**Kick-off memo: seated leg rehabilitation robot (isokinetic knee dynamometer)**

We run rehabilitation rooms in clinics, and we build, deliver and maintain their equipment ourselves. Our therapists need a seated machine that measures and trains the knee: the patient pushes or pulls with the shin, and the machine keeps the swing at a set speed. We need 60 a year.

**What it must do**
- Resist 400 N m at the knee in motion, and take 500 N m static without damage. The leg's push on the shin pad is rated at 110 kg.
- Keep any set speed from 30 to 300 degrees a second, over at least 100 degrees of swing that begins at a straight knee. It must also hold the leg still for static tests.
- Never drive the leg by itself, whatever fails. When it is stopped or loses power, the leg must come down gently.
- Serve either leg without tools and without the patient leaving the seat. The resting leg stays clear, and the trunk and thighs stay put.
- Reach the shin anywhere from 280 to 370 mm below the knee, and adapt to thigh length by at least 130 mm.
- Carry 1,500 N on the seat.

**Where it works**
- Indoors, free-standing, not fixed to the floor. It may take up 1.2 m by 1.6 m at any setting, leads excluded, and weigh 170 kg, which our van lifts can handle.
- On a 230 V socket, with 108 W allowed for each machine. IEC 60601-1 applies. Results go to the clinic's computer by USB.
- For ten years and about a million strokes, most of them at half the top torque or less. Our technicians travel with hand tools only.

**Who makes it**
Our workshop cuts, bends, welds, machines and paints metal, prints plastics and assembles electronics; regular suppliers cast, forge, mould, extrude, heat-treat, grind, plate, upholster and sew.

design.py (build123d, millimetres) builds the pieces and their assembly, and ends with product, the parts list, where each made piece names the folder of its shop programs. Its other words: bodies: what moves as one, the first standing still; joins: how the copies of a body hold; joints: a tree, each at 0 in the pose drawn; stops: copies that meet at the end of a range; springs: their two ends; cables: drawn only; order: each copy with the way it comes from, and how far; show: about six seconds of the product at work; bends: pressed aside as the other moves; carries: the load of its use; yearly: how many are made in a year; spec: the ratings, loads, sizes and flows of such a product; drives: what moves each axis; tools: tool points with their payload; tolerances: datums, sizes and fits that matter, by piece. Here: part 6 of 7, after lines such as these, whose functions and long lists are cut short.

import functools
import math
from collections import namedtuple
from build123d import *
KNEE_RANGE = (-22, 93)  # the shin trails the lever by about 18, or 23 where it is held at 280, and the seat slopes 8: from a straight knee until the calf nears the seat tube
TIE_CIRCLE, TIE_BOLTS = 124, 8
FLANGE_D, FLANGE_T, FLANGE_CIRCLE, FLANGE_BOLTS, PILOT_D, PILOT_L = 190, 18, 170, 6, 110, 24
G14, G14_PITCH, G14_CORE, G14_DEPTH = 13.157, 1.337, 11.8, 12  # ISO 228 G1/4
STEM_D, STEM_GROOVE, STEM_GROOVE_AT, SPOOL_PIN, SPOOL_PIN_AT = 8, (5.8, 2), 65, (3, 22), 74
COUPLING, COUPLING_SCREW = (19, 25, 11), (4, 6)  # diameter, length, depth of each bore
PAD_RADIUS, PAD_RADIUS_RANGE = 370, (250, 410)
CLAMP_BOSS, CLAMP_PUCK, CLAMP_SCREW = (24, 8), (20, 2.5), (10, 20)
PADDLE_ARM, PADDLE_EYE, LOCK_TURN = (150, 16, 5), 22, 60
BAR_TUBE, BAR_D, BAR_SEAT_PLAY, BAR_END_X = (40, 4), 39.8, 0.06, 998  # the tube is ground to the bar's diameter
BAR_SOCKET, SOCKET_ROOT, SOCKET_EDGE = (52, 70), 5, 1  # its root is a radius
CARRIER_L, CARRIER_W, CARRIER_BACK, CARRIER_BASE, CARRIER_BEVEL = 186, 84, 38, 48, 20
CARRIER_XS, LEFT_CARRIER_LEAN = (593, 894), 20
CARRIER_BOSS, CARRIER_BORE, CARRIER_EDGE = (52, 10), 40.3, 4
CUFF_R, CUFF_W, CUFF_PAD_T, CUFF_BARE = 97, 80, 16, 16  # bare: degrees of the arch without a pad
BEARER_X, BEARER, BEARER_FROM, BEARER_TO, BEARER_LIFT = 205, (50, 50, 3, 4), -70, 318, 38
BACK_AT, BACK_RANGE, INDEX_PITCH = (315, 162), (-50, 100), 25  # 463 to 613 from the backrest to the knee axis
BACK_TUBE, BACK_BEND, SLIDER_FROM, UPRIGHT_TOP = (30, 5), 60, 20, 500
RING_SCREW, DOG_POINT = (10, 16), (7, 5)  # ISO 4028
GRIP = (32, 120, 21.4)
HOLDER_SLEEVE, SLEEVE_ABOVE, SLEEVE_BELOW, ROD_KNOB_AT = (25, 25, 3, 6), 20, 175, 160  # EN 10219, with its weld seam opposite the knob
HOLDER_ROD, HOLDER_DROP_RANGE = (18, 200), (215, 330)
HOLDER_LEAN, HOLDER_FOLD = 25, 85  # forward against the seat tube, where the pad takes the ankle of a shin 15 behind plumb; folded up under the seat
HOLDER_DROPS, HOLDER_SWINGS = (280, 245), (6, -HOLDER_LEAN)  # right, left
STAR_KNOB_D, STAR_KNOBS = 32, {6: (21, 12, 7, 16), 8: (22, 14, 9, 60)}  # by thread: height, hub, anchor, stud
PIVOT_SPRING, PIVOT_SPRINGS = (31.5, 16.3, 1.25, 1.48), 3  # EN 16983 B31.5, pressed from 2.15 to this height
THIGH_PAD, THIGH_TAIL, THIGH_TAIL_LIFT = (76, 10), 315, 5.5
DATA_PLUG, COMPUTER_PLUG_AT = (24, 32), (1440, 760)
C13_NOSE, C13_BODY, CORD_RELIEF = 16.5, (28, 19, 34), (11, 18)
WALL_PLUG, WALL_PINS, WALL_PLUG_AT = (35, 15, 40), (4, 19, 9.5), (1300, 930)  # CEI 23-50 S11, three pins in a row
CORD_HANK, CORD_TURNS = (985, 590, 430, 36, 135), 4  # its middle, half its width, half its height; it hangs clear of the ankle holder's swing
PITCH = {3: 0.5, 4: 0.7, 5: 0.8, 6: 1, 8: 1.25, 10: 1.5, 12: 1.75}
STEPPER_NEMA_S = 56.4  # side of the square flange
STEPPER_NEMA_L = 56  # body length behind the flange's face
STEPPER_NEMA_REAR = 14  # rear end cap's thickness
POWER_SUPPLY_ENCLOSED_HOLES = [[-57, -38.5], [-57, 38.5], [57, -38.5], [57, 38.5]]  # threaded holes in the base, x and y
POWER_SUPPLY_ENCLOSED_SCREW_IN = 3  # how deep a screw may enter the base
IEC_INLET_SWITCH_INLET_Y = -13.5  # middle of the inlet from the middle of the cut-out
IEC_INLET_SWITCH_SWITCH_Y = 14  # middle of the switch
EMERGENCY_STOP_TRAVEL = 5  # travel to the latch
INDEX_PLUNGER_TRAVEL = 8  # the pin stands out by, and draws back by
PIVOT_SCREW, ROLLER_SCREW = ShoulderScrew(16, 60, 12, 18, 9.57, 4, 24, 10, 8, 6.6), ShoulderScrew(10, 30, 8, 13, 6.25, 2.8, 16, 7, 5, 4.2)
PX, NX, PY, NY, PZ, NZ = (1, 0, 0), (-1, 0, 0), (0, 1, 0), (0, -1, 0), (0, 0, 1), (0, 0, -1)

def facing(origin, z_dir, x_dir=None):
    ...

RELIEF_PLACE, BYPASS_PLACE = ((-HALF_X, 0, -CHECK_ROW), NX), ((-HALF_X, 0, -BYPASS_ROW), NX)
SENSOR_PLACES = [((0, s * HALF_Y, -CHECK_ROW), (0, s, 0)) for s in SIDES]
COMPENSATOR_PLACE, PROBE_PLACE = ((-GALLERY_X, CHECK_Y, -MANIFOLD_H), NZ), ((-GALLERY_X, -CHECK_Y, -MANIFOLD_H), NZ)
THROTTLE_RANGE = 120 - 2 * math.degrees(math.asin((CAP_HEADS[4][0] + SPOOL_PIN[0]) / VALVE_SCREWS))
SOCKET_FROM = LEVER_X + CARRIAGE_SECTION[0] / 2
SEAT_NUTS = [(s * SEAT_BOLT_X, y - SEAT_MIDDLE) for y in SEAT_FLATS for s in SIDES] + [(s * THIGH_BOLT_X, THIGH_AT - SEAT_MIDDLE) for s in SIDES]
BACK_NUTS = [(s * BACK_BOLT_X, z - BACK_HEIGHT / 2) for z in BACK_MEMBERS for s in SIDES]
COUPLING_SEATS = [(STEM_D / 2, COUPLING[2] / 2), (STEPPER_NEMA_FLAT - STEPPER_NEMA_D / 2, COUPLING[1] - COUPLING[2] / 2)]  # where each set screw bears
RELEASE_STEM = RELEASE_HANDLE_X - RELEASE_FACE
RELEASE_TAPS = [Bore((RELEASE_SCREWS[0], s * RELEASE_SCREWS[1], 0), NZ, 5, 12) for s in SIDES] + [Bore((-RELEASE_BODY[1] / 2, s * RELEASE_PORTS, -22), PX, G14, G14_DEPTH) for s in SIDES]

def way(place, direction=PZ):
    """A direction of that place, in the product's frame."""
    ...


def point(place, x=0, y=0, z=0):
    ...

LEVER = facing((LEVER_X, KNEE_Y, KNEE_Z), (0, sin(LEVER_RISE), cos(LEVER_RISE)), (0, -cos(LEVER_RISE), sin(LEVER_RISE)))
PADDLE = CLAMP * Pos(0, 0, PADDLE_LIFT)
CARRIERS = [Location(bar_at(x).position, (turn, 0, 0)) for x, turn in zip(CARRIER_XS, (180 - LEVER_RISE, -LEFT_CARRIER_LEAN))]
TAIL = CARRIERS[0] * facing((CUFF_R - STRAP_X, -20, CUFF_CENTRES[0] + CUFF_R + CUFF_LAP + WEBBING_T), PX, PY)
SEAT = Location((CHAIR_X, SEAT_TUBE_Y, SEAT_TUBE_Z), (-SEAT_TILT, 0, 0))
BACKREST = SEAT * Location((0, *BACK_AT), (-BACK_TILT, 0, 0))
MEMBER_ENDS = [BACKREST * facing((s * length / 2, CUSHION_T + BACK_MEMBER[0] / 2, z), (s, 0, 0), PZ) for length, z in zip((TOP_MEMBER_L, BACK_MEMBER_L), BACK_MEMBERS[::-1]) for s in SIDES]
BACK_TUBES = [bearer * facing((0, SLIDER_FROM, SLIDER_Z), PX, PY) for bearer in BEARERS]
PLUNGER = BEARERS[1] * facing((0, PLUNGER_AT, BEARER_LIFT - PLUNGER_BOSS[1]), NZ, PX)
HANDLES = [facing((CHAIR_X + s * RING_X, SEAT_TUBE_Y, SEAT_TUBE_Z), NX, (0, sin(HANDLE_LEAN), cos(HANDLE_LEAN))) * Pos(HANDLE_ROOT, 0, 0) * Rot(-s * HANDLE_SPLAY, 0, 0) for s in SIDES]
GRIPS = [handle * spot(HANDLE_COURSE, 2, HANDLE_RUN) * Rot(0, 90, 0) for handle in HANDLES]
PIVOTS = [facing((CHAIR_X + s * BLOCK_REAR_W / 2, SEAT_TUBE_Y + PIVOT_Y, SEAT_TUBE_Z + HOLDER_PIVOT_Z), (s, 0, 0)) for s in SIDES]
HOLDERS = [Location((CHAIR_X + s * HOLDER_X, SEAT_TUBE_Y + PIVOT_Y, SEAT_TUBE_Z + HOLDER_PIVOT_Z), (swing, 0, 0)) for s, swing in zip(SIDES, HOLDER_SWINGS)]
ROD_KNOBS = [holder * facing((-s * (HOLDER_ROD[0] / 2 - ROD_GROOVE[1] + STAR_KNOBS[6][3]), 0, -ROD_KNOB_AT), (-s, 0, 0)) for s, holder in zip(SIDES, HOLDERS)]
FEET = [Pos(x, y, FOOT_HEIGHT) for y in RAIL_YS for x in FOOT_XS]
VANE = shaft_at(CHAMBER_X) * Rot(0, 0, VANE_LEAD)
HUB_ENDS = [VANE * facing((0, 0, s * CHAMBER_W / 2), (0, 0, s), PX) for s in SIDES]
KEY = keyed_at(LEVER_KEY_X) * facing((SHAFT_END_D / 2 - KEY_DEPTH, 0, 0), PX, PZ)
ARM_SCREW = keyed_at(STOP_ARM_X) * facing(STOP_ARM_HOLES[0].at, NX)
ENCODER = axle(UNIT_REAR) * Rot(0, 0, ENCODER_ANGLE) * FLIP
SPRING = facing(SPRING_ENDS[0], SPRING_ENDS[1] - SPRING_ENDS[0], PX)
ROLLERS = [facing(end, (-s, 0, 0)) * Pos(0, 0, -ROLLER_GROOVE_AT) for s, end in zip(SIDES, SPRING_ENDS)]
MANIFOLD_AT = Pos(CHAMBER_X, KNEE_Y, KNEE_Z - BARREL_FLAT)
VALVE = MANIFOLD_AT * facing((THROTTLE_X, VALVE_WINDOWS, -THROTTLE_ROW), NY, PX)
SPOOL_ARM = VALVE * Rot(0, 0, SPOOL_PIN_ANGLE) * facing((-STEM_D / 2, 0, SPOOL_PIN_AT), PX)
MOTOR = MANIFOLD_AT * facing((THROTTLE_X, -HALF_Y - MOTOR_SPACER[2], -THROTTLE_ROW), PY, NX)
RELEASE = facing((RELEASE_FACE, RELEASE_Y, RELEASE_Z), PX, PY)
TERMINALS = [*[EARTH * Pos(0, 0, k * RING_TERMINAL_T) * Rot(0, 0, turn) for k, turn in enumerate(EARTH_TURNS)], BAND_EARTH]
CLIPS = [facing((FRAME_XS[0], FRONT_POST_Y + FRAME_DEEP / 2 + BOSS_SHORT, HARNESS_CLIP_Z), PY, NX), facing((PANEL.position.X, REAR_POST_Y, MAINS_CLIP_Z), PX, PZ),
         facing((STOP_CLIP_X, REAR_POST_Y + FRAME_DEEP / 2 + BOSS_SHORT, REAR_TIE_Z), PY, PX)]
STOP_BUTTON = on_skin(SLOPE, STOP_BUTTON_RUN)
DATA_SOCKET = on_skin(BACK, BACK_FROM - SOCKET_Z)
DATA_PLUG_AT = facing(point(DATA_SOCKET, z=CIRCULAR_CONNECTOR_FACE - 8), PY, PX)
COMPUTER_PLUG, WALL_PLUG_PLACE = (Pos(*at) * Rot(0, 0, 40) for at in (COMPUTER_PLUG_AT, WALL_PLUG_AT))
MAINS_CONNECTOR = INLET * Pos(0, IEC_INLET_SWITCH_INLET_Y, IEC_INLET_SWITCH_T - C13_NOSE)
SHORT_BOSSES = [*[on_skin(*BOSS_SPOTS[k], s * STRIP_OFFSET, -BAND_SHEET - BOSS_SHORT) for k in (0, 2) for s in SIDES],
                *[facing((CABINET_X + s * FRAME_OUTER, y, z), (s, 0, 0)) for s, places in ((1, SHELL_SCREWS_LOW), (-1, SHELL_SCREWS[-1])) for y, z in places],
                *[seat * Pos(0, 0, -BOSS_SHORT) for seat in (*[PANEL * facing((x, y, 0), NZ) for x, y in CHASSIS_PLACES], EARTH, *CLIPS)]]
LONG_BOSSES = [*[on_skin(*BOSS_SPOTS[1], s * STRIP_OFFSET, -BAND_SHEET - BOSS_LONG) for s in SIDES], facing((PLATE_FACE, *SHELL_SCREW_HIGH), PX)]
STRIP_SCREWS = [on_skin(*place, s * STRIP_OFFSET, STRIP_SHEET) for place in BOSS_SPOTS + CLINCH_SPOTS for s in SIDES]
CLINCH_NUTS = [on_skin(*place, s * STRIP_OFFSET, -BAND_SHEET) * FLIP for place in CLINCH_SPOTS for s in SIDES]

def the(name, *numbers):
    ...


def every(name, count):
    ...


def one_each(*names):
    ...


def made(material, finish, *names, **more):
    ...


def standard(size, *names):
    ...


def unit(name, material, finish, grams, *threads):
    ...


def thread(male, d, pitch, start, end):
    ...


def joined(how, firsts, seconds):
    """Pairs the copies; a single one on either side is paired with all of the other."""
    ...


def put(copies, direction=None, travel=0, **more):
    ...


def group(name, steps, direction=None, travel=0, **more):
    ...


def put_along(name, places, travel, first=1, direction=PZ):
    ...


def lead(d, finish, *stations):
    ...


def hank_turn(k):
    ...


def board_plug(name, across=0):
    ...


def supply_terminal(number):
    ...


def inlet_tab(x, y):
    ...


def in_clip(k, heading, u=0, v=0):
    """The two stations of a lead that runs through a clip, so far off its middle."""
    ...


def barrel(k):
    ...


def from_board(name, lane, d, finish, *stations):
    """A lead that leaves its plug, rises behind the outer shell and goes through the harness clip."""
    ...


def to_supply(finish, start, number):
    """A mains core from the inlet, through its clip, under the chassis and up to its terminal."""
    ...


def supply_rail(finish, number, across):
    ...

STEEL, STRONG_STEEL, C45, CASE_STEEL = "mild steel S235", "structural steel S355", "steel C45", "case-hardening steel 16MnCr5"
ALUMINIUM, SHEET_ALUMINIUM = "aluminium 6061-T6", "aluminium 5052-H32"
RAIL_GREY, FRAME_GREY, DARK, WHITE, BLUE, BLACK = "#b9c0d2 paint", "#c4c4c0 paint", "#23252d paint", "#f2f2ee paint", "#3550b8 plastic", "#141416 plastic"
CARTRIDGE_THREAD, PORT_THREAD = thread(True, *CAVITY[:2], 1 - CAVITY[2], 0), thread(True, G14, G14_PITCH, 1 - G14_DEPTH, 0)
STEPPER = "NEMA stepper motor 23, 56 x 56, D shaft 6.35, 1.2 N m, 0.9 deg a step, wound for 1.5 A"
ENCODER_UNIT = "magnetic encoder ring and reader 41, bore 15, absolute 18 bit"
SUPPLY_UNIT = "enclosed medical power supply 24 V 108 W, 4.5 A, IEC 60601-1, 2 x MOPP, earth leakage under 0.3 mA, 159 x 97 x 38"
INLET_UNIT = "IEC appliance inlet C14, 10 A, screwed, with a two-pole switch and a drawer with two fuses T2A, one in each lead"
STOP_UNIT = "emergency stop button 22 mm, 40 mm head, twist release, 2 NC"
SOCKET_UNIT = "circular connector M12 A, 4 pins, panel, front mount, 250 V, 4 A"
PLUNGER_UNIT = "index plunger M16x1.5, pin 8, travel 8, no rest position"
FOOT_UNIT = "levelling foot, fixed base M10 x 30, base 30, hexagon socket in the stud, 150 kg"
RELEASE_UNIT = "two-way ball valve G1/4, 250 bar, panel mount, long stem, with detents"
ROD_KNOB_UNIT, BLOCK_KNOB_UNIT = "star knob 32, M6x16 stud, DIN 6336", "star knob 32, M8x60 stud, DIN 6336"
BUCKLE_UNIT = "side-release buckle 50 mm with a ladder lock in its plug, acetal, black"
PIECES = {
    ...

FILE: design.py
    **made("ABS", "#6a80e0 plastic", "Top tray"),
    **made("ABS", BLACK, "Tray riser"),
    **made(C45, "ground steel", "Front plate", "Rear plate", "Barrel", "Divider", "Vane rotor"),
    **made(C45, "blackened steel", "Seal backing", "Hub cap"),
    **made(CASE_STEEL, "ground steel", "Vane shaft", "Throttle spool"),
    **made("phosphor bronze", "bronze", "Throttle sleeve"),
    **made("PTFE", "#8a7a5c plastic", "Vane seal", "Divider seal"),
    **made(ALUMINIUM, "aluminium", "Manifold", "End block"),
    **made(STRONG_STEEL, "blackened steel", "Stop arm", "Spring crank", "Lever hub", "Lever tube"),
    **made(STRONG_STEEL, DARK, "Carriage", "Clamp boss"),
    **made("brass C360", "brass", "Clamp puck", "Spring roller", "Choke"),
    **made("spring steel", "oiled spring steel", "Balance spring", "Inner spring"),
    **made("alloy steel 42CrMo4", "chrome", "Cross bar"),
    **made(STRONG_STEEL, "chrome", "Paddle arm", "Holder rod", "Ankle plate"),
    **made(STEEL, "zinc steel", "Lever plug", "Bar plug"),
    **made("PA12", BLACK, "Paddle"),
    **made("ABS", "#f2f2ee plastic", "Pad carrier"),
    **made("foam", "#4a68d0 plastic", "Shin pad"),
    **made("foam", BLUE, "Cuff pad", "Ankle pad", "Shoulder pad", "Thigh pad", "Lap pad"),
    **made("foam", "#d8cf9a plastic", "Seat foam", "Back foam"),
    **made("fabric", BLUE, "Cuff sleeve", "Shoulder sleeve", "Thigh sleeve", "Seat cover", "Back cover"),
    **made("fabric", BLACK, "Right cuff strap", "Left cuff strap", "Cuff tail", "Shoulder strap", "Chest strap"),
    **made("fabric", BLACK, "Lap belt", "Running lap belt", "Thigh belt", "Running thigh belt", "Left belt tail", "Right belt tail"),
    **made("stainless steel 304", "stainless steel", "Strap plate"),
    **made(STEEL, DARK, "Seat bearer", "Saddle", "Seat flat", "Plunger boss", "Thread boss", "Back member", "Top member", "Back grip"),
    **made(STRONG_STEEL, DARK, "Back tube", "Saddle cap", "Holder sleeve", "Anchor plate"),
    **made("plywood", "plywood", "Seat board", "Back board"),
    **made("PTFE", BLACK, "Slide bush", "Floating bush"),
    **made("acetal (POM)", BLACK, "Tube cap"),
    **made("phenolic laminate", BLACK, "Pivot spacer"),
    **made(STRONG_STEEL, WHITE, "Handle ring", "Handle"),
    **made(ALUMINIUM, FRAME_GREY, "Front clamp", "Rear clamp"),
    **made("galvanised steel DX51D", "zinc steel", "Chassis"),
    **made("FR4", "green plastic", "Control board"),
    **made("PTFE", "#8a7a5c plastic", "Hub seal"),
    **standard("ISO4762 M10x25", "Tower bolt", "Flange bolt"),
    **standard("ISO4762 M10x120", "Tie bolt"),
    **standard("ISO4762 M10x50", "Saddle bolt", "Hub clamp screw"),
    **standard("ISO4762 M10x35", "Stop arm screw"),
    **standard("ISO4762 M8x140", "Manifold screw"),
    **standard("ISO4762 M8x60", "Shoulder bolt"),
    **standard("ISO4762 M8x55", "Back bolt"),
    **standard("ISO4762 M8x40", "Block screw"),
    **standard("ISO4762 M8x20", "Seat bolt"),
    **standard("ISO4762 M6x55", "End block screw"),
    **standard("ISO4762 M6x16", "Bush screw"),
    **standard("ISO4762 M5x45", "Motor screw"),
    **standard("ISO4762 M4x12", "Sleeve screw"),
    **standard("ISO4762 M3x12", "Encoder screw"),
    **standard("ISO7380 M10x16", "Stop screw"),
    **standard("ISO7380 M8x20", "Belt bolt"),
    **standard("ISO7380 M5x12", "Shell screw", "Strip screw", "Release valve screw", "Release handle screw", "Chassis screw", "Earth screw", "Clip screw"),
    **standard("ISO7380 M5x8", "Riser screw"),
    **standard("ISO7380 M3x6", "Board screw"),
    **standard("ISO7380 M3x4", "Supply screw"),
    **standard("ISO10642 M10x25", "Hub screw"),
    **standard("ISO10642 M8x25", "Bar cap screw"),
    **standard("ISO10642 M3x10", "Inlet screw"),
    **standard("ISO4026 M10x20", "Clamp screw"),
    **standard("ISO4026 M4x6", "Encoder set screw", "Coupling screw"),
    **standard("ISO4035 M10", "Clamp nut"),
    **standard("ISO7040 M8", "Lap nut"),
    **standard("ISO4032 M5", "Earth nut"),
    **standard("ISO4032 M3", "Inlet nut"),
    **standard("ISO7089 M16", "Pivot washer"),
    **standard("ISO2338 12x20", "Tube dowel"),
    **standard("ISO2338 8x80", "Divider dowel"),
    **standard("ISO2338 3x22", "Spool pin"),
    **standard("TAPPING 4.8x25", "Strap screw", "Buckle screw"),
    **standard("TAPPING 3.5x13", "Paddle screw"),
    **standard("WOOD 3.5x12", "Seat nut screw", "Back nut screw"),
    **standard("INSERT M5x6", "Riser insert"),
    **standard("CLINCH M5", "Clinch nut"),
    **standard("STUD M5x10", "Earth stud"),
    **standard("STANDOFF M3x8", "Standoff"),
    **standard("ORING 95x3", "Barrel O-ring"),
    **standard("ORING 49x3", "Cap O-ring"),
    **standard("ORING 39.5x3", "Friction O-ring"),
    **standard("ORING 18x2", "Sleeve O-ring"),
    **standard("ORING 16x2", "Nose O-ring"),
    **standard("ORING 10x2", "Port O-ring"),
    **standard("ORING 5.5x1.5", "Stem O-ring"),
    "Foot stud": unit(FOOT_UNIT, "zinc steel", "zinc steel", 21.7, thread(True, 10, 1.5, 0, 30)),
    "Foot base": unit(FOOT_UNIT, "pa6", "black plastic", 4.2),
    "Foot spacer": unit("steel spacer 18 x 10.5 x 6", STEEL, "zinc steel", 7.9),
    "Grommet": unit("open grommet 65 bore, for a 72 hole in 3.4 sheet", "rubber EPDM", "black rubber", 16),
    "Needle bearing": unit("needle roller bearing NK 45/30, 45 x 55 x 30, without inner ring, C0 92 kN", "bearing steel 100Cr6", "ground steel", 130),
    "Shaft seal": unit("rotary pressure seal 45 x 55 x 7, spring-energised PTFE u-cup, 150 bar", "PTFE", "#3c3c40 plastic", 8),
    "Circlip": {**unit("bore circlip DIN 472 62 x 2, groove 65 x 2.15", "spring steel", "blackened spring steel", 12), "flexible": True},
    "Bleed plug": unit("screw plug M8x1 with a captive nitrile seal, steel, hexagon socket 4", STEEL, "zinc steel", 5.1, thread(True, 8, 1, -1.5, -8)),
    "Vane cord": unit("nitrile cord 2.5, cut to 74", "rubber NBR", "black rubber", 0.45),
    "Hub cord": unit("nitrile cord 2.5, cut to 160", "rubber NBR", "black rubber", 0.98),
    "Divider cord": unit("nitrile cord 2.5, cut to 60", "rubber NBR", "black rubber", 0.37),
    "Lever key": unit("parallel key DIN 6885 A 12 x 8 x 110", C45, "steel", 81),
    "Encoder reader": unit(ENCODER_UNIT, "zinc die casting", "zinc", 32),
    "Encoder ring": unit(ENCODER_UNIT, STEEL, "black magnetic rim on steel", 112.5, thread(False, 4, 0.7, (13.5, 0, 14), (7.5, 0, 14)), thread(False, 4, 0.7, (0, 13.5, 14), (0, 7.5, 14))),
    "Encoder lead": unit(ENCODER_UNIT, "pvc", "black plastic", 2.5),
    "Crank pin": unit("slotted spring pin ISO 8752 5 x 28, heavy duty", "spring steel", "oiled spring steel", 2.6),
    "Roller screw": unit("shoulder screw 10 x 30, M8, ISO 7379, 12.9", "alloy steel 12.9", "blackened steel", 32.7, thread(True, 8, 1.25, -ROLLER_SCREW.neck_length, -ROLLER_SCREW.thread)),
    "Stop buffer": unit("polyurethane buffer sleeve 60 x 20 x 22, 90 Shore A", "rubber", "#d9821e plastic", 66),
    "Stop washer": unit("large or penny washer ISO7093 M10, 30 x 2.5, zinc steel", "mild steel", "zinc steel", 12),
    "Earth washer": unit("serrated lock washer DIN 6798 A 5.3", "spring steel", "zinc steel", 0.25),
    "Ring set screw": unit("set screw with dog point ISO 4028 M10x16, 45H", "alloy steel", "blackened steel", 7, thread(True, 10, 1.5, 0, DOG_POINT[1] - RING_SCREW[1])),
    "Gallery plug": unit("taper plug DIN 906 M10x1, steel, hexagon socket 5, with thread sealant", STEEL, "zinc steel", 4, thread(True, 10, 1, 0, -8)),
    "Crush sleeve": unit("steel spacer 12 x 8.4 x 38", STEEL, "zinc steel", 17),
    "Suction check valve": unit("cartridge check valve M18 x 1.5, free from side to nose, 30 l/min, 250 bar", "steel", "zinc steel", 55, CARTRIDGE_THREAD),
    "Delivery check valve": unit("cartridge check valve M18 x 1.5, free from nose to side, 30 l/min, 250 bar", "steel", "zinc steel", 55, CARTRIDGE_THREAD),
    "Relief valve": unit("cartridge relief valve M18 x 1.5, set to 100 bar", "steel", "zinc steel", 125, CARTRIDGE_THREAD),
    "Bypass valve": unit("cartridge solenoid valve M18 x 1.5, normally open, restricted, 24 V 18 W", "steel", "blackened steel", 290, CARTRIDGE_THREAD),
    "Magnetic plug": unit("magnetic screw plug G1/4 with a captive nitrile seal, 400 bar", "steel", "zinc steel", 28, PORT_THREAD),
    "Fill coupling": unit("self-sealing fill coupling G1/4 with dust cap, 400 bar", "steel", "zinc steel", 70, PORT_THREAD),
    "Pressure sensor": unit("pressure sensor G1/4, 0 to 160 bar, 5 V 10 mA, ratiometric", "stainless steel 304", "stainless steel", 70, PORT_THREAD),
    "Compensator": unit("spring-loaded piston compensator G1/4, 60 ml, 3 bar", "aluminium", "aluminium", 330, PORT_THREAD),
    "Temperature probe": unit("screw-in temperature sensor M6, NTC 10k", "brass", "brass", 9, thread(True, 6, 1, -8, 0)),
    "Coupling": unit("flexible beam coupling 19 x 25 for set screws, bores 8 and 6.35, 1.5 N m", "aluminium 7075-T6", "aluminium", 15,
                     *[thread(False, 4, 0.7, (0, STEM_D / 2, z), (0, COUPLING[0] / 2, z)) for _, z in COUPLING_SEATS]),
    "Motor spacer": unit("steel spacer 8 x 5.3 x 30", STEEL, "zinc steel", 6.6),
    "Stepper caps": unit(STEPPER, "die-cast aluminium", "aluminium", 105.8),
    "Stepper stator": unit(STEPPER, "laminated steel", "black paint", 588.3),
    "Stepper shaft": unit(STEPPER, "stainless steel 303", "ground steel", 5.9),
    "Stepper leads": unit(STEPPER, "copper wire in pvc", "red plastic", 0.36),
    "Hose fitting": unit("crimped hose end G1/4 male, swivel, DN6", "steel", "zinc steel", 55, PORT_THREAD),
    "Return hose": unit("hydraulic hose DN6, one wire braid, 225 bar, return", "rubber NBR", "black rubber", 85),
    "Pressure hose": unit("hydraulic hose DN6, one wire braid, 225 bar, pressure", "rubber NBR", "black rubber", 80),
    "Release valve body": unit(RELEASE_UNIT, "steel", "zinc steel", 900, *[thread(False, tap.d, PITCH.get(tap.d, G14_PITCH), tap.at, Vector(tap.at) + tap.depth * Vector(tap.along)) for tap in RELEASE_TAPS]),
    "Release valve stem": unit(RELEASE_UNIT, "steel", "blackened steel", 200, thread(False, 5, 0.8, RELEASE_STEM + 2, RELEASE_STEM + 13)),
    "Release handle": unit("valve lever 60, square 9, red", "pa6", "#a3243b plastic", 12),
    "Side liner": unit("PTFE-faced steel sliding strip, 1 thick, cut to 38 x 100", "steel", "#55555a plastic", 26),
    "Edge liner": unit("PTFE-faced steel sliding strip, 1 thick, cut to 18 x 18", "steel", "#55555a plastic", 2.2),
    "Clamp spring": unit("disc spring EN 16983 A20, 20 x 10.2 x 1.1, free height 1.55, 1030 N as fitted", "spring steel 51CrV4", "phosphated, dark grey", 2),
    "Lock pin": unit("hardened dowel pin 6 m6 x 24, steel, ISO 8734", "hardened steel, 60 HRC", "ground steel", 5.3),
    "Lever plug pin": unit("slotted spring pin ISO 8752 6 x 28, heavy duty", "spring steel", "oiled spring steel", 3.6),
    "Carriage stop pin": unit("slotted spring pin ISO 8752 6 x 55, heavy duty", "spring steel", "oiled spring steel", 7),
    "Bar pin": unit("slotted spring pin ISO 8752 8 x 50, heavy duty", "spring steel", "oiled spring steel", 11),
    "Slide stop pin": unit("slotted spring pin ISO 8752 8 x 40, heavy duty", "spring steel", "oiled spring steel", 8.9),
    "Cam buckle": unit("cam buckle for 50 webbing, screw-on, 2,500 N", "zinc die casting", "chrome", 75),
    "Strap adjuster": unit("ladder lock with a sewing bar, for 50 webbing", "pom", "black plastic", 10),
    "Buckle socket": unit(BUCKLE_UNIT, "pom", "black plastic", 12.2),
    "Buckle plug": unit(BUCKLE_UNIT, "pom", "black plastic", 10.8),
    "Bearer plug": unit("tube plug 50 x 50, for a wall of 3", "LDPE", "black plastic", 12),
    "Member plug": unit("tube plug 40 x 40, for a wall of 2", "LDPE", "black plastic", 8),
    "Sleeve plug": unit("tube plug 25 x 25, for a wall of 3", "LDPE", "black plastic", 3.3),
    "Back tube plug": unit("tube plug round 30, for a wall of 5", "LDPE", "black plastic", 6),
    "Index plunger body": unit(PLUNGER_UNIT, "zinc steel", "zinc steel", 35, thread(True, 16, 1.5, -1, -26)),
    "Index plunger pin": unit(PLUNGER_UNIT, "steel pin, blackened, with a pa6 knob", "black", 35),
    **{name: unit("screw-on tee nut M8 x 12, flange 30, steel", "mild steel", "zinc steel", 11.4, thread(False, 8, 1.25, -10.2, 1.8)) for name in ("Seat tee nut", "Back tee nut")},
    "Grip": unit("hand grip 22 x 120, closed end", "rubber", "black rubber", 56),
    "Block knob": unit(BLOCK_KNOB_UNIT, "pa6, glass-filled", "black plastic", 9),
    "Block knob stud": unit(BLOCK_KNOB_UNIT, "zinc steel", "zinc steel", 28, thread(True, 8, 1.25, 0, -STAR_KNOBS[8][3])),
    "Rod knob": unit(ROD_KNOB_UNIT, "pa6, glass-filled", "black plastic", 9),
    "Rod knob stud": unit(ROD_KNOB_UNIT, "zinc steel", "zinc steel", 6.7, thread(True, 6, 1, 0, -STAR_KNOBS[6][3])),
    "Pivot spring": unit("disc spring EN 16983 B31.5, 31.5 x 16.3 x 1.25, free height 2.15, 1910 N as fitted", "spring steel 51CrV4", "phosphated, dark grey", 5.6),
    "Pivot screw": unit("shoulder screw 16 x 60, M12, ISO 7379, 12.9", "alloy steel 12.9", "blackened steel", 139.7, thread(True, 12, 1.75, -PIVOT_SCREW.neck_length, -PIVOT_SCREW.thread)),
    "Power supply": unit(SUPPLY_UNIT, "aluminium", "aluminium", 450, *[thread(False, 3, 0.5, (x, y, 0), (x, y, POWER_SUPPLY_ENCLOSED_SCREW_IN)) for x, y in POWER_SUPPLY_ENCLOSED_HOLES]),
    "Terminal cover": unit(SUPPLY_UNIT, "pc", "clear", 2),
    "Earth terminal": unit("crimp ring terminal M5, bare, 1.5-2.5 mm2", "copper, tinned", "tin", 0.8),
    "Harness clip": unit("nylon P-clip for a bundle of 13, 12 wide, M5", "pa6", "black plastic", 1.43),
    "Cable clip": unit("nylon P-clip for a cable of 6, 12 wide, M5", "pa6", "black plastic", 0.9),
    "Mains inlet": unit(INLET_UNIT, "pa6", "black plastic", 28),
    "Mains rocker": unit(INLET_UNIT, "pc", "red plastic", 1.5),
    "Stop button body": unit(STOP_UNIT, "pa6", "black plastic", 14, thread(True, 22, 1.5, -13, -0.5)),
    "Stop button head": unit(STOP_UNIT, "pa6", "red plastic", 14),
    "Stop button nut": unit(STOP_UNIT, "pa6", "grey plastic", 4, thread(False, 22, 1.5, -8, -2)),
    "Stop button contacts": unit(STOP_UNIT, "pa6", "grey plastic", 28),
    "Data socket shell": unit(SOCKET_UNIT, "brass, nickel plated", "nickel", 18, thread(True, 16, 1.5, -15, 0), thread(False, 12, 1, -5, 4)),
    "Data socket insert": unit(SOCKET_UNIT, "pa66", "black plastic", 2),
    "Data socket contacts": unit(SOCKET_UNIT, "brass, gold plated", "gold", 0.8),
    "Data socket nut": unit(SOCKET_UNIT, "brass, nickel plated", "nickel", 2.8, thread(False, 16, 1.5, -5, -2)),
    "Data plug": unit("moulded cable plug M12 A, 4 pins, angled", "pvc", "black plastic", 25, thread(True, 12, 1, 0, 8)),
    "Mains connector": unit("moulded connector IEC C13, 10 A, on a cord 3 x 1 mm2", "pvc", "black plastic", 30),
    "Wall plug": unit("moulded mains plug with earth, 10 A", "pvc", "black plastic", 28),
    "Computer plug": unit("moulded cable plug USB A", "pvc", "black plastic", 12),
}


def pad_body(k, strap):
    pair = (2 * k - 1, 2 * k)
    return [*the("Pad carrier", k), *the("Shin pad", k), *the(strap), *the("Cuff pad", k), *the("Cuff sleeve", k), *the("Strap plate", k), *the("Cam buckle", k),
            *the("Friction O-ring", *pair), *the("Strap screw", *pair), *the("Buckle screw", *pair)]


HANDS = ("right", "left")  # the patient's
CUFF_NAMES = ("Right cuff strap", "Left cuff strap")
LAP_HALVES, THIGH_HALVES = one_each("Lap belt", "Running lap belt"), one_each("Thigh belt", "Running thigh belt")
BODIES = {
    "frame": the("Rail"),
    "lever": [*one_each("Vane shaft", "Lever key", "Vane rotor", "Vane seal", "Vane cord", "Encoder ring", "Spring crank", "Crank pin", "Stop arm", "Stop arm screw", "Lever hub", "Hub cap", "Hub screw",
                        "Lever tube", "Carriage stop pin", "Lever plug", "Lever plug pin", "End block"),
              *every("Hub seal", 2), *every("Hub cord", 2), "Spring roller-2", "Roller screw-2", *every("Encoder set screw", 2), *every("Hub clamp screw", 2), *every("End block screw", 2)],
    "cross bar": [*one_each("Carriage", "Clamp boss", "Lock pin", "Cross bar", "Bar pin", "Bar plug", "Bar cap", "Bar cap screw"),
                  *every("Side liner", 2), *every("Edge liner", 4), *every("Clamp puck", 2), *every("Clamp spring", 2)],
    "paddle": [*one_each("Clamp screw", "Clamp nut", "Paddle arm", "Paddle"), *every("Paddle screw", 2)],
    **{f"{hand} shin pad": pad_body(k + 1, CUFF_NAMES[k]) for k, hand in enumerate(HANDS)},
    "cuff tail": the("Cuff tail"),
    "backrest": [*one_each("Back board", "Back foam", "Back cover", "Back member", "Top member", "Back grip", "Floating bush", "Slide bush", "Lap belt", "Running lap belt", "Lap pad", "Buckle socket", "Buckle plug"),
                 *every("Back nut screw", 12), *[copy for name in ("Back tee nut", "Crush sleeve", "Member plug", "Anchor plate") for copy in every(name, 4)],
                 *[copy for name in ("Back tube", "Back tube plug", "Back bolt", "Slide stop pin", "Shoulder strap", "Chest strap", "Shoulder pad",
                                     "Shoulder sleeve", "Strap adjuster", "Shoulder bolt", "Belt bolt", "Lap nut") for copy in every(name, 2)]],
    "index pin": the("Index plunger pin"),
    **{f"{hand} holder": [*the("Holder sleeve", k + 1), *the("Thread boss", k + 3), *the("Sleeve plug", k + 1), *the("Rod knob", k + 1), *the("Rod knob stud", k + 1)] for k, hand in enumerate(HANDS)},
    **{f"{hand} ankle pad": [*the("Holder rod", k + 1), *the("Ankle plate", k + 1), *the("Ankle pad", k + 1)] for k, hand in enumerate(HANDS)},
    "spool": [*one_each("Throttle spool", "Stem O-ring", "Spool pin", "Coupling", "Stepper shaft"), *every("Coupling screw", 2)],
    "release handle": one_each("Release valve stem", "Release handle", "Release handle screw"),
    "stop button": the("Stop button head"),
}

JOINS = [
    *joined("weld", every("Rail", 2), every("Rail bar", 2)),
    *[join for k in (1, 2) for join in joined("weld", the("Sill", k), [*every("Foot plate", 2), *the("Front post", k), *the("Rear post", k), *the("Brace", k), "Rear flat-1", "Floor pan-1"])],
    *joined("weld", every("Brace", 2), every("Rear post", 2)),
    *[join for k, post in ((1, "Front post"), (2, "Front post"), (3, "Rear post")) for join in joined("weld", the("Cross tube", k), every(post, 2))],
    *joined("weld", the("Mounting plate"), ["Front post-2", "Rear post-2", "Seat tube-1", "Long boss-3", *every("Stop post", 2)]),
    *joined("weld", the("Tube plate"), ["Rear post-1", "Seat tube-1"]),
    ["Valve bracket-1", "Rear post-2", "weld"], *joined("weld", the("Spring anchor"), one_each("Front post", "Rear post")),
    *joined("weld", every("Short boss", 10), [*2 * the("Cross tube"), *2 * the("Rear flat"), *2 * the("Sill", 2), *2 * the("Sill", 1), "Front post-1", "Rear post-1"]),
    *joined("weld", every("Short boss", 18)[10:], [*2 * the("Rear post"), *2 * the("Front post"), *one_each("Rear post", "Front post", "Rear post"), "Cross tube-3"]),
    *joined("weld", every("Long boss", 2), the("Cross tube", 2)), *joined("weld", every("Band stay", 2), the("Cross tube", 3)), *joined("weld", the("Band rest"), every("Sill", 2)),
    *joined("snap", every("Grommet", 2), the("Inner shell")),
    *joined("press", [*every("Clinch nut", 4), "Earth stud-1"], the("Centre band")),
    *joined("press", every("Riser insert", 4), the("Tray riser")),  # pressed in hot
    ["Top tray-1", "Tray riser-1", "glue"],
    *[join for name in ("Needle bearing", "Shaft seal") for join in joined("press", every(name, 2), one_each("Rear plate", "Front plate"))],
    *joined("press", every("Divider dowel", 2), the("Front plate")),
    ["Vane cord-1", "Vane rotor-1", "glue"],  # bonded in its groove, so that it stays there while the barrel goes on
    *joined("glue", every("Hub cord", 2), the("Vane rotor")),  # bonded likewise, so that it stays clear of the way through the hub
    ["Vane rotor-1", "Vane shaft-1", "press"], ["Crank pin-1", "Spring crank-1", "press"], *joined("clamp", one_each("Stop arm", "Lever hub"), the("Vane shaft")),
    ["Encoder lead-1", "Encoder reader-1", "glue"],  # its maker pots the lead in the reader
    ["Spool pin-1", "Throttle spool-1", "press"],
    *joined("crimp", every("Hose fitting", 4), 2 * one_each("Return hose", "Pressure hose")),  # the hoses come with their swivel ends crimped on, and are fitted as one
    ["Lever tube-1", "Lever hub-1", "weld"], ["Lever plug pin-1", "Lever plug-1", "press"], ["Carriage stop pin-1", "Lever tube-1", "press"],
    ["Clamp boss-1", "Carriage-1", "weld"], ["Lock pin-1", "Carriage-1", "press"], *joined("glue", every("Side liner", 2) + every("Edge liner", 4), the("Carriage")),
    *joined("glue", one_each("Carriage", "Bar plug"), the("Cross bar")), ["Bar pin-1", "Carriage-1", "press"],
    *joined("glue", every("Shin pad", 2), every("Pad carrier", 2)),
    *joined("glue", every("Cuff pad", 2), one_each(*CUFF_NAMES)),
    *joined("sew", every("Cuff sleeve", 2), one_each(*CUFF_NAMES)),
    ["Cuff tail-1", "Right cuff strap-1", "sew"],  # the tab that the free end is pulled by; it hangs plumb
    *joined("weld", every("Saddle", 2), every("Seat bearer", 2)),
    *[join for k in (1, 2) for join in joined("weld", the("Seat flat", k), every("Seat bearer", 2)) + joined("weld", the(("Back member", "Top member")[k - 1]), every("Back tube", 2))],
    ["Plunger boss-1", "Seat bearer-2", "weld"], *joined("weld", every("Thread boss", 4), every("Seat bearer", 2) + every("Holder sleeve", 2)),
    *joined("press", every("Tube dowel", 3), [*every("Saddle cap", 2), "Rear clamp-1"]), ["Cap O-ring-1", "Seat tube-1", "press"],
    *joined("clamp", every("Saddle cap", 2), the("Seat tube")),
    *joined("press", every("Bearer plug", 2), every("Seat bearer", 2)),
    *joined("press", every("Slide stop pin", 2), every("Back tube", 2)),
    *joined("press", every("Back tube plug", 2), every("Back tube", 2)),
    *joined("press", every("Member plug", 4), one_each("Top member", "Back member")), ["Back grip-1", "Back member-1", "weld"],
    *joined("glue", one_each("Seat foam", "Seat cover", "Back foam", "Back cover"), one_each("Seat board", "Back board")),  # the covers' edges are stapled as well
    *joined("weld", every("Handle", 2), every("Handle ring", 2)),
    *joined("press", every("Grip", 2), every("Handle", 2)),
    *joined("clamp", one_each("Front clamp", "Rear clamp"), the("Seat tube")),
    *joined("press", every("Sleeve plug", 2), every("Holder sleeve", 2)),
    *joined("weld", every("Holder rod", 2), every("Ankle plate", 2)),
    *joined("overmould", every("Ankle pad", 2), every("Ankle plate", 2)),
    # Each strap's end is wound round its plate's bar, and box-stitched to itself.
    *joined("tie", every("Strap plate", 2), one_each(*CUFF_NAMES)), *joined("tie", every("Anchor plate", 6), [*LAP_HALVES, *every("Shoulder strap", 2), *THIGH_HALVES]),
    *[join for name, how in (("Shoulder pad", "glue"), ("Shoulder sleeve", "sew"), ("Strap adjuster", "sew")) for join in joined(how, every(name, 2), every("Shoulder strap", 2))],
    *joined("sew", every("Buckle socket", 2), [LAP_HALVES[0], THIGH_HALVES[0]]),  # the running halves are only threaded through the plugs' ladder locks
    *joined("tie", every("Chest strap", 2), every("Strap adjuster", 2)), *joined("tie", every("Chest strap", 2), LAP_HALVES),
    ["Lap pad-1", "Chest strap-1", "glue"],  # on the socket's half only: its other end lies loose behind the plug's half, so that the buckle opens the whole harness
    *joined("glue", every("Thigh pad", 2), THIGH_HALVES), *joined("sew", every("Thigh sleeve", 2), THIGH_HALVES),
    *joined("sew", one_each("Right belt tail", "Left belt tail"), THIGH_HALVES),  # the spare webbing that hangs from the thigh belt
    *joined("press", every("Standoff", 4), the("Chassis")), ["Mains connector-1", "Mains inlet-1", "press"],
    ["Data socket insert-1", "Data socket shell-1", "glue"],  # its maker fixes the insert in the shell
]

ALONG_LEVER, OFF_LEVER, ALONG_SEAT, OFF_SEAT, OFF_BACK = way(LEVER, PX), way(LEVER), way(SEAT, PY), way(SEAT), way(BACKREST, PY)
UNDER_SEAT, BEFORE_BACK, UNDER_LEVER = way(SEAT, NZ), way(BACKREST, NY), way(LEVER, NZ)
CARRIAGE_RANGE = [radius - PAD_RADIUS for radius in PAD_RADIUS_RANGE]
CARRIER_GAP = CARRIER_XS[1] - CARRIER_XS[0] - CARRIER_L - CARRIER_BOSS[1]
CARRIER_RANGES = [[SOCKET_FROM + BAR_SOCKET[1] + CARRIER_L / 2 - CARRIER_XS[0], CARRIER_GAP], [-CARRIER_GAP, BAR_END_X - CARRIER_XS[1] - CARRIER_L / 2 - CARRIER_BOSS[1]]]
JOINTS = [
    # The knee has no motor: the patient's leg moves it against the throttled oil.
    {"name": "knee", "type": "hinge", "on": "frame", "moves": "lever", "at": point(LEVER), "axis": PX, "range": KNEE_RANGE, "holds_by": "posed"},
    # The paddle is turned back so far, away from the cabinet, to free the carriage; it can be screwed right out
    {"name": "pad lock", "type": "screw", "on": "cross bar", "moves": "paddle", "at": point(PADDLE), "axis": OFF_LEVER, "pitch": PITCH[CLAMP_SCREW[0]], "range": [0, LOCK_TURN]},
    {"name": "pad radius", "type": "slide", "on": "lever", "moves": "cross bar", "at": point(LEVER, PAD_RADIUS), "axis": ALONG_LEVER, "range": CARRIAGE_RANGE,
     "after": {"pad lock": LOCK_TURN}, "holds_by": ["Clamp puck-1", "Lever tube-1"]},
    *[{"name": f"{hand} pad", "type": "turn-slide", "on": "cross bar", "moves": f"{hand} shin pad", "at": point(CARRIERS[k]), "axis": PX, "range": CARRIER_RANGES[k],
       "holds_by": [f"Friction O-ring-{2 * k + 1}", "Cross bar-1"]} for k, hand in enumerate(HANDS)],
    {"name": "tail", "type": "hinge", "on": "right shin pad", "moves": "cuff tail", "at": point(TAIL, 30), "axis": PX, "range": [-90, 0], "flexes": "Cuff tail-1"},
    {"name": "index", "type": "slide", "on": "frame", "moves": "index pin", "at": point(PLUNGER), "axis": UNDER_SEAT, "range": [0, INDEX_PLUNGER_TRAVEL], "holds_by": ["Index plunger pin-1", "Index plunger body-1"]},
    {"name": "seat depth", "type": "slide", "on": "frame", "moves": "backrest", "at": point(BACK_TUBES[1]), "axis": ALONG_SEAT, "range": BACK_RANGE,
     "after": {"index": INDEX_PLUNGER_TRAVEL}, "holds_by": ["Index plunger pin-1", "Back tube-2"]},
    *[{"name": f"{hand} holder swing", "type": "hinge", "on": "frame", "moves": f"{hand} holder", "at": point(HOLDERS[k]), "axis": PX, "range": [-HOLDER_LEAN - HOLDER_SWINGS[k], HOLDER_FOLD - HOLDER_SWINGS[k]],
       "holds_by": [f"Pivot spacer-{k + 1}", f"Holder sleeve-{k + 1}"]} for k, hand in enumerate(HANDS)],
    *[{"name": f"{hand} holder length", "type": "slide", "on": f"{hand} holder", "moves": f"{hand} ankle pad", "at": point(HOLDERS[k], z=-ROD_KNOB_AT), "axis": way(HOLDERS[k], NZ),
       "range": [drop - HOLDER_DROPS[k] for drop in HOLDER_DROP_RANGE], "holds_by": [f"Rod knob stud-{k + 1}", f"Holder rod-{k + 1}"]} for k, hand in enumerate(HANDS)],
    {"name": "throttle", "type": "hinge", "on": "frame", "moves": "spool", "at": point(VALVE), "axis": PY, "range": [0, THROTTLE_RANGE]},
    {"name": "release", "type": "hinge", "on": "frame", "moves": "release handle", "at": point(RELEASE), "axis": PX, "range": [0, 90], "holds_by": ["Release valve stem-1", "Release valve body-1"]},
    {"name": "stop", "type": "slide", "on": "frame", "moves": "stop button", "at": point(STOP_BUTTON), "axis": way(STOP_BUTTON, NZ), "range": [0, EMERGENCY_STOP_TRAVEL], "holds_by": ["Stop button head-1", "Stop button body-1"]},
]
STOPS = [
    *[{"joint": "knee", "at": end, "between": ["Stop arm-1", f"Stop buffer-{k + 1}"]} for k, end in enumerate(KNEE_RANGE)],
    *[{"joint": "pad radius", "at": end, "between": ["Carriage-1", stop]} for end, stop in zip(CARRIAGE_RANGE, ("Carriage stop pin-1", "End block-1"))],
    {"joint": "pad lock", "at": 0, "between": ["Paddle arm-1", "Lock pin-1"]},
    *[{"joint": "throttle", "at": end, "between": ["Spool pin-1", f"Sleeve screw-{k}"]} for end, k in ((0, 2), (THROTTLE_RANGE, 1))],
    *[{"joint": "seat depth", "at": end, "between": ["Slide stop pin-2", "Seat bearer-2"]} for end in BACK_RANGE],
    *[{"joint": f"{hand} holder length", "at": drop - HOLDER_DROPS[k], "between": [f"Holder rod-{k + 1}", f"Rod knob stud-{k + 1}"]} for k, hand in enumerate(HANDS) for drop in HOLDER_DROP_RANGE],
    *[{"joint": f"{hand} holder swing", "at": -HOLDER_LEAN - HOLDER_SWINGS[k], "between": [f"Holder sleeve-{k + 1}", "Seat tube-1"]} for k, hand in enumerate(HANDS)],
]

TOWER_STEPS = [
    put(every("Foot plate", 2)), put(every("Sill", 2), PZ, 20), put(the("Floor pan"), NZ, 20), put(every("Front post", 2) + every("Rear post", 2), PZ, 20), put(every("Brace", 2), PZ, 40),
    put(the("Cross tube", 1, 2), NY, 90), put(the("Cross tube", 3), PY, 90), put(the("Rear flat"), PY, 20), put(one_each("Mounting plate", "Valve bracket", "Spring anchor"), NX, 20), put(the("Tube plate"), PX, 20),
    put(the("Seat tube"), PX, 240), put(every("Stop post", 2), PX, 25), *put_along("Short boss", SHORT_BOSSES, 20), *put_along("Long boss", LONG_BOSSES, 20),
    put(every("Band stay", 2), PY, 20), put(the("Band rest"), NY, 20)]
# The rotor is shrunk on at 250 C. The barrel's mouth gathers the seals, and the shaft seals go on last, over the shaft's cones.
UNIT_STEPS = [
    put(the("Front plate")), put(the("Needle bearing", 2), PX, 55), put(the("Barrel O-ring", 2), NX, 30),
    *group("rotor", [put(the("Vane shaft")), put(the("Vane rotor"), NX, 150), put(the("Vane cord"), way(VANE, PX), 25), put(the("Vane seal"), way(VANE, PX), 25),
                     *put_along("Hub cord", HUB_ENDS, 185), *put_along("Hub seal", HUB_ENDS, 185)], NX, 175),
    *group("divider", [put(the("Divider")), put(every("Divider cord", 2), NX, 70), put(every("Divider seal", 2), NX, 70)], NZ, 60), put(every("Divider dowel", 2), NX, 90), put(the("Barrel"), NX, 165),
    *group("rear end", [put(the("Rear plate")), put(the("Barrel O-ring"), PX, 20), put([*the("Needle bearing"), *every("Bleed plug", 2)], NX, 55)], NX, 95), put(every("Tie bolt", TIE_BOLTS), NX, 125),
    *[put(the(name, k), out, travel) for k, out, travel in ((1, NX, 60), (2, PX, 140)) for name in ("Shaft seal", "Seal backing", "Circlip")],
    put(one_each("Encoder ring", "Encoder reader", "Encoder lead"), NX, 40), put(every("Encoder screw", 2), NX, 30),
    *[put(the("Encoder set screw", k + 1), way(ENCODER, axis), 12) for k, axis in enumerate((PX, PY))], put(the("Spring crank"), NX, 20), put(the("Crank pin"), way(LEVER), 35)]

THROTTLE_STEPS = [
    put(the("Throttle sleeve")), put(one_each("Nose O-ring", "Sleeve O-ring"), PY, 40), *group("spool", [put(the("Throttle spool")), put(the("Stem O-ring"), NY, 35)], PY, 95),
    put(the("Spool pin"), way(SPOOL_ARM), 15), put(the("Coupling"), NY, 15), put(the("Coupling screw", 1), PZ, 20)]
MANIFOLD_STEPS = [
    put(the("Manifold")), put(every("Gallery plug", 2) + ["Pressure sensor-2"], PY, 20), put(every("Delivery check valve", 2), PX, 40),
    put([*every("Suction check valve", 2), *one_each("Relief valve", "Bypass valve", "Magnetic plug", "Fill coupling")], NX, 40), put(the("Temperature probe"), NZ, 15), put(every("Port O-ring", 2), PZ, 10),
    *group("throttle", THROTTLE_STEPS, NY, 90), put(every("Sleeve screw", 3), NY, 60), put(every("Motor spacer", 4), NY, 10),
    put(one_each("Stepper caps", "Stepper stator", "Stepper shaft", "Stepper leads"), NY, 30), put(every("Motor screw", 4), NY, 100), put(the("Coupling screw", 2), PZ, 40), put(["Pressure sensor-1"], NY, 20)]
CHASSIS_STEPS = [
    put(the("Chassis")), put(every("Standoff", 4), PX, 15), put(one_each("Power supply", "Terminal cover"), NX, 20), put(every("Supply screw", 4), PX, 10),
    put(the("Control board"), NX, 20), put(every("Board screw", 4), NX, 10)]
BAND_STEPS = [
    put(the("Centre band")), *put_along("Clinch nut", CLINCH_NUTS, 10), put(the("Earth stud"), PY, 15), put(the("Earth terminal", 4), NY, 15), put(the("Earth washer", 2), NY, 15), put(the("Earth nut"), NY, 15),
    *group("riser", [put(the("Tray riser")), put(every("Riser insert", 4), NZ, 10)], PZ, 10), put(every("Riser screw", 4), NZ, 15),
    put(one_each("Mains inlet", "Mains rocker"), PY, 40), put(one_each("Data socket shell", "Data socket insert", "Data socket contacts"), PY, 25), put(every("Inlet screw", 2), PY, 15),
    put([*every("Inlet nut", 2), "Data socket nut-1"], NY, 25), put(one_each("Stop button body", "Stop button head"), way(STOP_BUTTON), 20),
    put(the("Stop button nut"), way(STOP_BUTTON, NZ), 20), put(the("Stop button contacts"), way(STOP_BUTTON, NZ), 20)]
SEAT_FRAME_STEPS = [
    put(every("Seat bearer", 2)), put(every("Seat flat", 2), OFF_SEAT, 20), put([*every("Saddle", 2), *every("Thread boss", 2), "Plunger boss-1"], UNDER_SEAT, 20), put(every("Bearer plug", 2), way(SEAT, NY), 15)]
BACK_FRAME_STEPS = [
    put(every("Back tube", 2)), put(one_each("Back member", "Top member"), BEFORE_BACK, 20), put(the("Back grip"), OFF_BACK, 15), put(every("Back tube plug", 2), way(BACKREST), 20),
    put(["Floating bush-2", "Slide bush-2"], way(SEAT, NY), BEARER_TO - SLIDER_FROM + 10), put(one_each("Floating bush", "Slide bush"), way(SEAT, NY), 50)]
LEVER_STEPS = [put(the("Lever hub")), put(the("Lever tube"), ALONG_LEVER, 20), put(the("Carriage stop pin"), UNDER_LEVER, 60), put(the("Lever plug"), ALONG_LEVER, 35), put(the("Lever plug pin"), PX, 35)]
CARRIAGE_STEPS = [
    put(the("Carriage")), put(the("Clamp boss"), OFF_LEVER, 10), put(every("Side liner", 2) + every("Edge liner", 4), ALONG_LEVER, 110),
    *[put([copy], path=[[20 * v for v in UNDER_LEVER], [50 * v for v in ALONG_LEVER]]) for copy in ("Clamp puck-2", "Clamp spring-2", "Clamp spring-1", "Clamp puck-1")]]
# Each strap is threaded through its plate and its buckle, and its loops are then sewn.
HARNESS_STEPS = [
    put(every("Anchor plate", 4), OFF_BACK, 10), put(the("Anchor plate", 5, 6), UNDER_SEAT, 10), put(the("Lap nut", 1), NX, 35), put(the("Lap nut", 2), PX, 35),
    put([*every("Belt bolt", 2), *every("Shoulder bolt", 2)], OFF_BACK, 65), put(the("Belt bolt", 3, 4), UNDER_SEAT, 25), *put_along("Member plug", MEMBER_ENDS, 15),
    put(LAP_HALVES + THIGH_HALVES + every("Shoulder strap", 2), in_place="threaded"),
    *[put(the(name, k), along=half) for k, halves in ((1, LAP_HALVES), (2, THIGH_HALVES)) for name, half in zip(("Buckle socket", "Buckle plug"), halves)],
    *[put(the("Strap adjuster", k), along=f"Shoulder strap-{k}") for k in (1, 2)], put(every("Chest strap", 2), in_place="threaded"),
    put(every("Shoulder sleeve", 2), PZ, 20), put(every("Thigh sleeve", 2), ALONG_SEAT, THIGH_PAD[0]), put([*every("Shoulder pad", 2), *every("Thigh pad", 2)], NZ, 20), put(the("Lap pad"), OFF_BACK, 20),
    put(the("Left belt tail"), PX, 20), put(the("Right belt tail"), UNDER_SEAT, 10)]


def cushion_steps(part, nuts, up):
    return [put(the(f"{part} board")), put(every(f"{part} tee nut", len(nuts)), up, 15), put(every(f"{part} nut screw", 3 * len(nuts)), up, 15),
            put(the(f"{part} foam"), up, 10), put(the(f"{part} cover"), up, 70)]


def handle_steps(k):
    return group(f"handle {k}", [put(the("Handle ring", k)), put(the("Handle", k), way(HANDLES[k - 1], PX), 15), put(the("Grip", k), way(GRIPS[k - 1]), GRIP[1])], PX, (680, 50)[k - 1])


def holder_steps(k):
    out, down = way(PIVOTS[k - 1]), way(HOLDERS[k - 1], NZ)
    springs = every("Pivot spring", k * PIVOT_SPRINGS)[-PIVOT_SPRINGS:]
    return [put(the("Pivot spacer", k), out, 20),
            *group(f"holder {k}", [put(the("Holder sleeve", k)), put(the("Thread boss", k + 2), way(ROD_KNOBS[k - 1]), 10), put(the("Sleeve plug", k), way(HOLDERS[k - 1]), 12)], out, 20),
            *[put([copy], out, 20) for copy in the("Pivot washer", k) + springs], put(the("Pivot screw", k), out, 85),
            *group(f"ankle pad {k}", [put(the("Ankle plate", k)), put(the("Holder rod", k), way(HOLDERS[k - 1]), 20), put(the("Ankle pad", k), out, 20)], down, 150),
            put([*the("Rod knob", k), *the("Rod knob stud", k)], way(ROD_KNOBS[k - 1]), 20)]


def carrier_steps(k):
    pair, up = (2 * k - 1, 2 * k), way(CARRIERS[k - 1])
    return group(f"shin pad {k}", [
        put(the("Pad carrier", k)), put(the("Friction O-ring", pair[0]), NX, 20), put(the("Friction O-ring", pair[1]), PX, 30), put(the("Shin pad", k), up, 10),
        put(the("Cam buckle", k), PX, 10), put(the("Buckle screw", *pair), PX, 30), put(the("Strap plate", k), NX, 10), put(the("Strap screw", *pair), NX, 30),
        put(the(CUFF_NAMES[k - 1]), in_place="threaded"), put([*the("Cuff sleeve", k), *the("Cuff pad", k)], way(CARRIERS[k - 1], PY), CUFF_W)], PX, BAR_END_X - CARRIER_XS[k - 1] + CARRIER_L / 2 + 25)


# Before the covers go on, the circuit is pumped full of VG 46 oil through the fill coupling, bled at both plugs, and charged until the compensator is half full.
# The screws of hub, bar cap, rollers, encoder, stops, handles and pivots go in with thread lock; cartridges, sensors and hose ends bring their own seals.
# The carriers' O-rings and the spring's rollers get silicone grease.
ORDER = [
    put(every("Rail", 2)), put(every("Rail bar", 2), NZ, 30), *group("tower", TOWER_STEPS, PZ, 20), put(every("Tower bolt", 8), PZ, 30),
    *group("vane unit", UNIT_STEPS, path=[[-135, 0, 0], [0, 20, 0], [-300, 0, 0]]), put(every("Flange bolt", FLANGE_BOLTS), PX, 30),
    *group("manifold", MANIFOLD_STEPS, path=[[0, 0, -5], [0, -290, 0]]), put(every("Manifold screw", 4), NZ, 300), put(the("Compensator"), NZ, 170),
    put(one_each("Release valve body", "Release valve stem"), NX, 125), put(every("Release valve screw", 2), PX, 15),
    *group("choked end", [put(the("Hose fitting", 2)), put(the("Choke"), PZ, 10)], path=[[0, 0, -25], [-300, 0, 0]]), put(the("Hose fitting", 1), NZ, 15), put(the("Hose fitting", 3, 4), NY, 15), put(one_each("Return hose", "Pressure hose"), in_place="threaded"),
    put(every("Stop buffer", 2), PX, 30), put(every("Stop washer", 2), PX, 10), put(every("Stop screw", 2), PX, 25),
    put(the("Lever key"), way(KEY), 15), put(the("Stop arm"), PX, 110), put(the("Stop arm screw"), way(ARM_SCREW), 40),
    *group("electrics", CHASSIS_STEPS, path=[[45, 0, 0], [0, -430, 0]]), put(every("Chassis screw", 4), PX, 15),
    *[put([copy], NY, 15) for copy in (*every("Earth terminal", 3), "Earth washer-1", "Earth screw-1")],
    put(the("Harness clip"), PY, 10), *put_along("Cable clip", CLIPS[1:], 10), *put_along("Clip screw", CLIPS, 15),
    *put_along("Spring roller", ROLLERS, 10), *put_along("Roller screw", ROLLERS, 45), put(one_each("Balance spring", "Inner spring"), way(SPRING, NY), 50),
    *group("band", BAND_STEPS, PZ, 900),
    put(the("Outer shell"), NX, 80), *group("inner cover", [put(the("Inner shell")), put(every("Grommet", 2), PX, 15)], PX, 800),
    put(the("Shell screw", 1, 2, 3), PX, 15), put(the("Shell screw", 4, 5, 6, 7), NX, 15), put(every("Trim strip", 2), PZ, 940), *put_along("Strip screw", STRIP_SCREWS, 15),
    put(the("Top tray"), PZ, 10), put(every("Foot spacer", 2), NZ, 25), *[put([*the("Foot stud", k + 1), *the("Foot base", k + 1)], NZ, 35) for k in range(len(FEET))], put(every("Foot cap", 4), PZ, 15),
    put(the("Release handle"), PX, 20), put(the("Release handle screw"), PX, 15), put(one_each("Data plug", "Mains connector"), PY, 25), put(one_each("Computer plug", "Wall plug"), PZ, 20),
    *handle_steps(1), put(the("Ring set screw", 1), NZ, 20), put(the("Front clamp"), NY, 40), *group("rear clamp", [put(the("Rear clamp")), put(the("Tube dowel", 3), NY, 40)], PY, 40),
    put(every("Block screw", 2), NY, 45), put(one_each("Block knob", "Block knob stud"), NY, 65),
    *holder_steps(1), *holder_steps(2),
    *group("seat frame", SEAT_FRAME_STEPS, OFF_SEAT, 40),
    *[step for k in (1, 2) for step in group(f"saddle cap {k}", [put(the("Saddle cap", k)), put(the("Tube dowel", k), UNDER_SEAT, 25)], UNDER_SEAT, 40)], put(every("Saddle bolt", 4), UNDER_SEAT, 55),
    *handle_steps(2), *group("tube cap", [put(the("Tube cap")), put(the("Cap O-ring"), NX, 15)], PX, 35), put(the("Ring set screw", 2), NZ, 20),
    *group("back frame", BACK_FRAME_STEPS, ALONG_SEAT, BEARER_TO - SLIDER_FROM + 10), put(every("Slide stop pin", 2), OFF_SEAT, 45), put(every("Bush screw", 2), UNDER_SEAT, 20),
    put(one_each("Index plunger body", "Index plunger pin"), UNDER_SEAT, 40),
    *group("seat cushion", cushion_steps("Seat", SEAT_NUTS, OFF_SEAT), OFF_SEAT, 20), put(every("Seat bolt", 4), UNDER_SEAT, 25),
    *group("back cushion", cushion_steps("Back", BACK_NUTS, BEFORE_BACK), BEFORE_BACK, 20), put(every("Crush sleeve", 4), OFF_BACK, 45), put(every("Back bolt", 2), OFF_BACK, 60),
    *HARNESS_STEPS,
    *group("lever arm", LEVER_STEPS, PX, 90), put(the("Hub cap"), PX, 10), put(the("Hub screw"), PX, 30), put(every("Hub clamp screw", 2), UNDER_LEVER, 65),
    *group("carriage", CARRIAGE_STEPS, ALONG_LEVER, 150), put(the("End block"), ALONG_LEVER, 30), put(every("End block screw", 2), ALONG_LEVER, 65), put(the("Clamp screw"), OFF_LEVER, 15),
    *group("lock", [put(the("Paddle arm")), put(the("Paddle"), OFF_LEVER, 20), put(every("Paddle screw", 2), UNDER_LEVER, 15)], OFF_LEVER, 20), put(one_each("Lock pin", "Clamp nut"), OFF_LEVER, 30),
    *group("bar", [put(the("Cross bar")), put(the("Bar plug"), PX, 30)], PX, 80), put(the("Bar pin"), ALONG_LEVER, 55),
    *carrier_steps(1), *carrier_steps(2), put(the("Bar cap"), PX, 10), put(the("Bar cap screw"), PX, 30), put(the("Cuff tail"), UNDER_LEVER, 10),
]

# Supply rails: mains, 100 to 240 V and 1.5 A, from the inlet, fused and switched in both leads, to the medical power supply, with an earth wire to the tower, and from there to the supply and the centre band.
# 24 V, 4.5 A from the power supply to the board. Valve rail, 24 V and 2 A: from there through the stop button's contacts (lead "stop"). 5 V, 0.5 A: converter U2 on the board.
# Throttle stepper, 1.5 A a phase in sixteenth steps: driver A1 on the valve rail, lead "stepper". Bypass solenoid, 0.75 A: switch Q1 on the valve rail, lead "bypass"; it opens when the rail is cut.
# Encoder, 5 V: RS-422 transceiver, lead "encoder". Pressure sensors, 5 V, and temperature probe: analogue inputs, leads "sensor A", "sensor B" and "probe". Computer: isolated USB, lead "usb".
SWITCH_TABS = [inlet_tab(x, IEC_INLET_SWITCH_SWITCH_Y + y) for y in (-3.5, 3.5) for x in (-4, 4)]
INLET_TABS = [inlet_tab(x, IEC_INLET_SWITCH_INLET_Y - 2) for x in (-7, 7)]
CORES = ("brown plastic", "blue plastic")
CABLES = [
    *[lead(2, finish, (a, NY), (((a[0] + b[0]) / 2, a[1] - 14, (a[2] + b[2]) / 2), (Vector(b) - Vector(a)).normalized()), (b, PY)) for finish, a, b in zip(CORES, INLET_TABS, SWITCH_TABS)],
    *[to_supply(finish, tab, k) for k, (finish, tab) in enumerate(zip(CORES, SWITCH_TABS[2:]))],
    lead(2.5, "yellow plastic", (inlet_tab(0, IEC_INLET_SWITCH_INLET_Y + 2), NY), *in_clip(1, NY, -1.2, -1.2), (barrel(0), way(TERMINALS[0], NX))),
    lead(2.5, "yellow plastic", (barrel(3), NZ), ((140, 660, 135), NY), *in_clip(1, NY, -1.2, 1.2), (barrel(1), way(TERMINALS[1], NX))),
    lead(2.5, "yellow plastic", (barrel(2), PZ), (supply_terminal(2), PZ)),
    supply_rail("black plastic", 4, 2), supply_rail("red plastic", 5, -2),
    from_board("stepper", 3, 4, "grey plastic", ((155, 80, 485), (1, -0.5, 0.2)), (point(MOTOR, 0, -STEPPER_NEMA_S / 2 - 12, 0.6 * STEPPER_NEMA_REAR - STEPPER_NEMA_L), PZ)),
    from_board("bypass", 5, 4, "black plastic", ((120, 125, 490), (1, 1, 1.5)), ((149, 175, 560), PZ), (point(MANIFOLD_AT * Pos(BYPASS_PLACE[0]), -38, 0, -17), PZ)),
    from_board("sensor A", 4, 4, "grey plastic", ((105, 108, 570), PZ), ((150, 45, 635), NY), ((190, 28, 646), PX), (point(MANIFOLD_AT * facing(*SENSOR_PLACES[0]), z=52), PY)),
    from_board("sensor B", 1, 4, "grey plastic", ((135, 150, 490), (0.3, 1, 0.8)), ((145, 270, 590), (0, 1, 1)), ((165, 322, 646), PX), (point(MANIFOLD_AT * facing(*SENSOR_PLACES[1]), z=52), NY)),
    from_board("probe", 2, 3, "white plastic", ((150, 125, 480), PX), (point(MANIFOLD_AT * facing(*PROBE_PLACE), z=19), PZ)),
    from_board("encoder", 0, 4.5, "black plastic", ((100, 100, 560), PZ), ((138, 92, 660), PZ), (point(ENCODER, 89.5, 0, 5), way(ENCODER, NX))),
    lead(6, "black plastic", (board_plug("stop"), NX), ((66, 170, 195), NZ), ((68, 250, 150), PY), ((122, 300, 118), PX), ((165, 456, 220), PZ), *in_clip(2, PZ), ((170, 480, 600), PZ), (point(STOP_BUTTON, 14, 0, -39), way(STOP_BUTTON, NX))),
    lead(4, "grey plastic", (board_plug("usb"), NX), ((72, 225, 190), NZ), ((122, 262, 112), PX), ((190, 420, 112), PY), (point(DATA_SOCKET, z=-19), PY)),
    # The sleeved computer lead runs under the chair, and its spare length is coiled under the left handle.
    lead(13, "black rubber", (point(DATA_PLUG_AT, DATA_PLUG[1], 0, DATA_PLUG[0]), PX), ((400, 765, 55), (1, 0, -0.3)), ((660, 755, 12), PX), ((825, 625, 145), (0.5, -0.5, 0.7)), ((920, 515, 360), (0.3, -0.3, 0.9)),
         ((1005, 456, 535), (0.7, 0, 0.7)), ((1088, 452, 485), NZ), ((1030, 456, 395), NX), ((975, 466, 470), PZ), ((1040, 472, 548), PX), ((1098, 474, 470), NZ), ((1020, 476, 380), NX), ((958, 486, 460), PZ),
         ((1035, 490, 554), PX), ((1155, 520, 380), (0.4, 0.3, -0.85)), ((1275, 600, 190), (0.5, 0.5, -0.7)), ((1375, 705, 30), (0.7, 0.6, -0.35)), (point(COMPUTER_PLUG, z=6.5), way(COMPUTER_PLUG, PX))),
    # The mains cord crosses the rear rail, and its spare length hangs in a hank under the seat's left edge.
    lead(7, "black rubber", (point(MAINS_CONNECTOR, z=C13_NOSE + C13_BODY[2] + CORD_RELIEF[1]), PY), ((300, 830, 214), PX), ((406, 780, 168), (0.6, -0.4, -0.7)), ((480, 715, 55), (0.7, -0.5, -0.3)),
         ((590, 645, 40), (0.8, -0.6, -0.1)), ((690, 560, 6), (1, -0.3, 0)), ((905, 560, 150), (0.4, 0.1, 0.9)), *[station for k in range(CORD_TURNS) for station in hank_turn(k)],
         ((1010, 720, 300), (0.6, 0.6, -0.5)), ((1170, 830, 40), (0.7, 0.55, -0.45)), (point(WALL_PLUG_PLACE, z=WALL_PLUG[1] / 2), way(WALL_PLUG_PLACE, PX))),
]
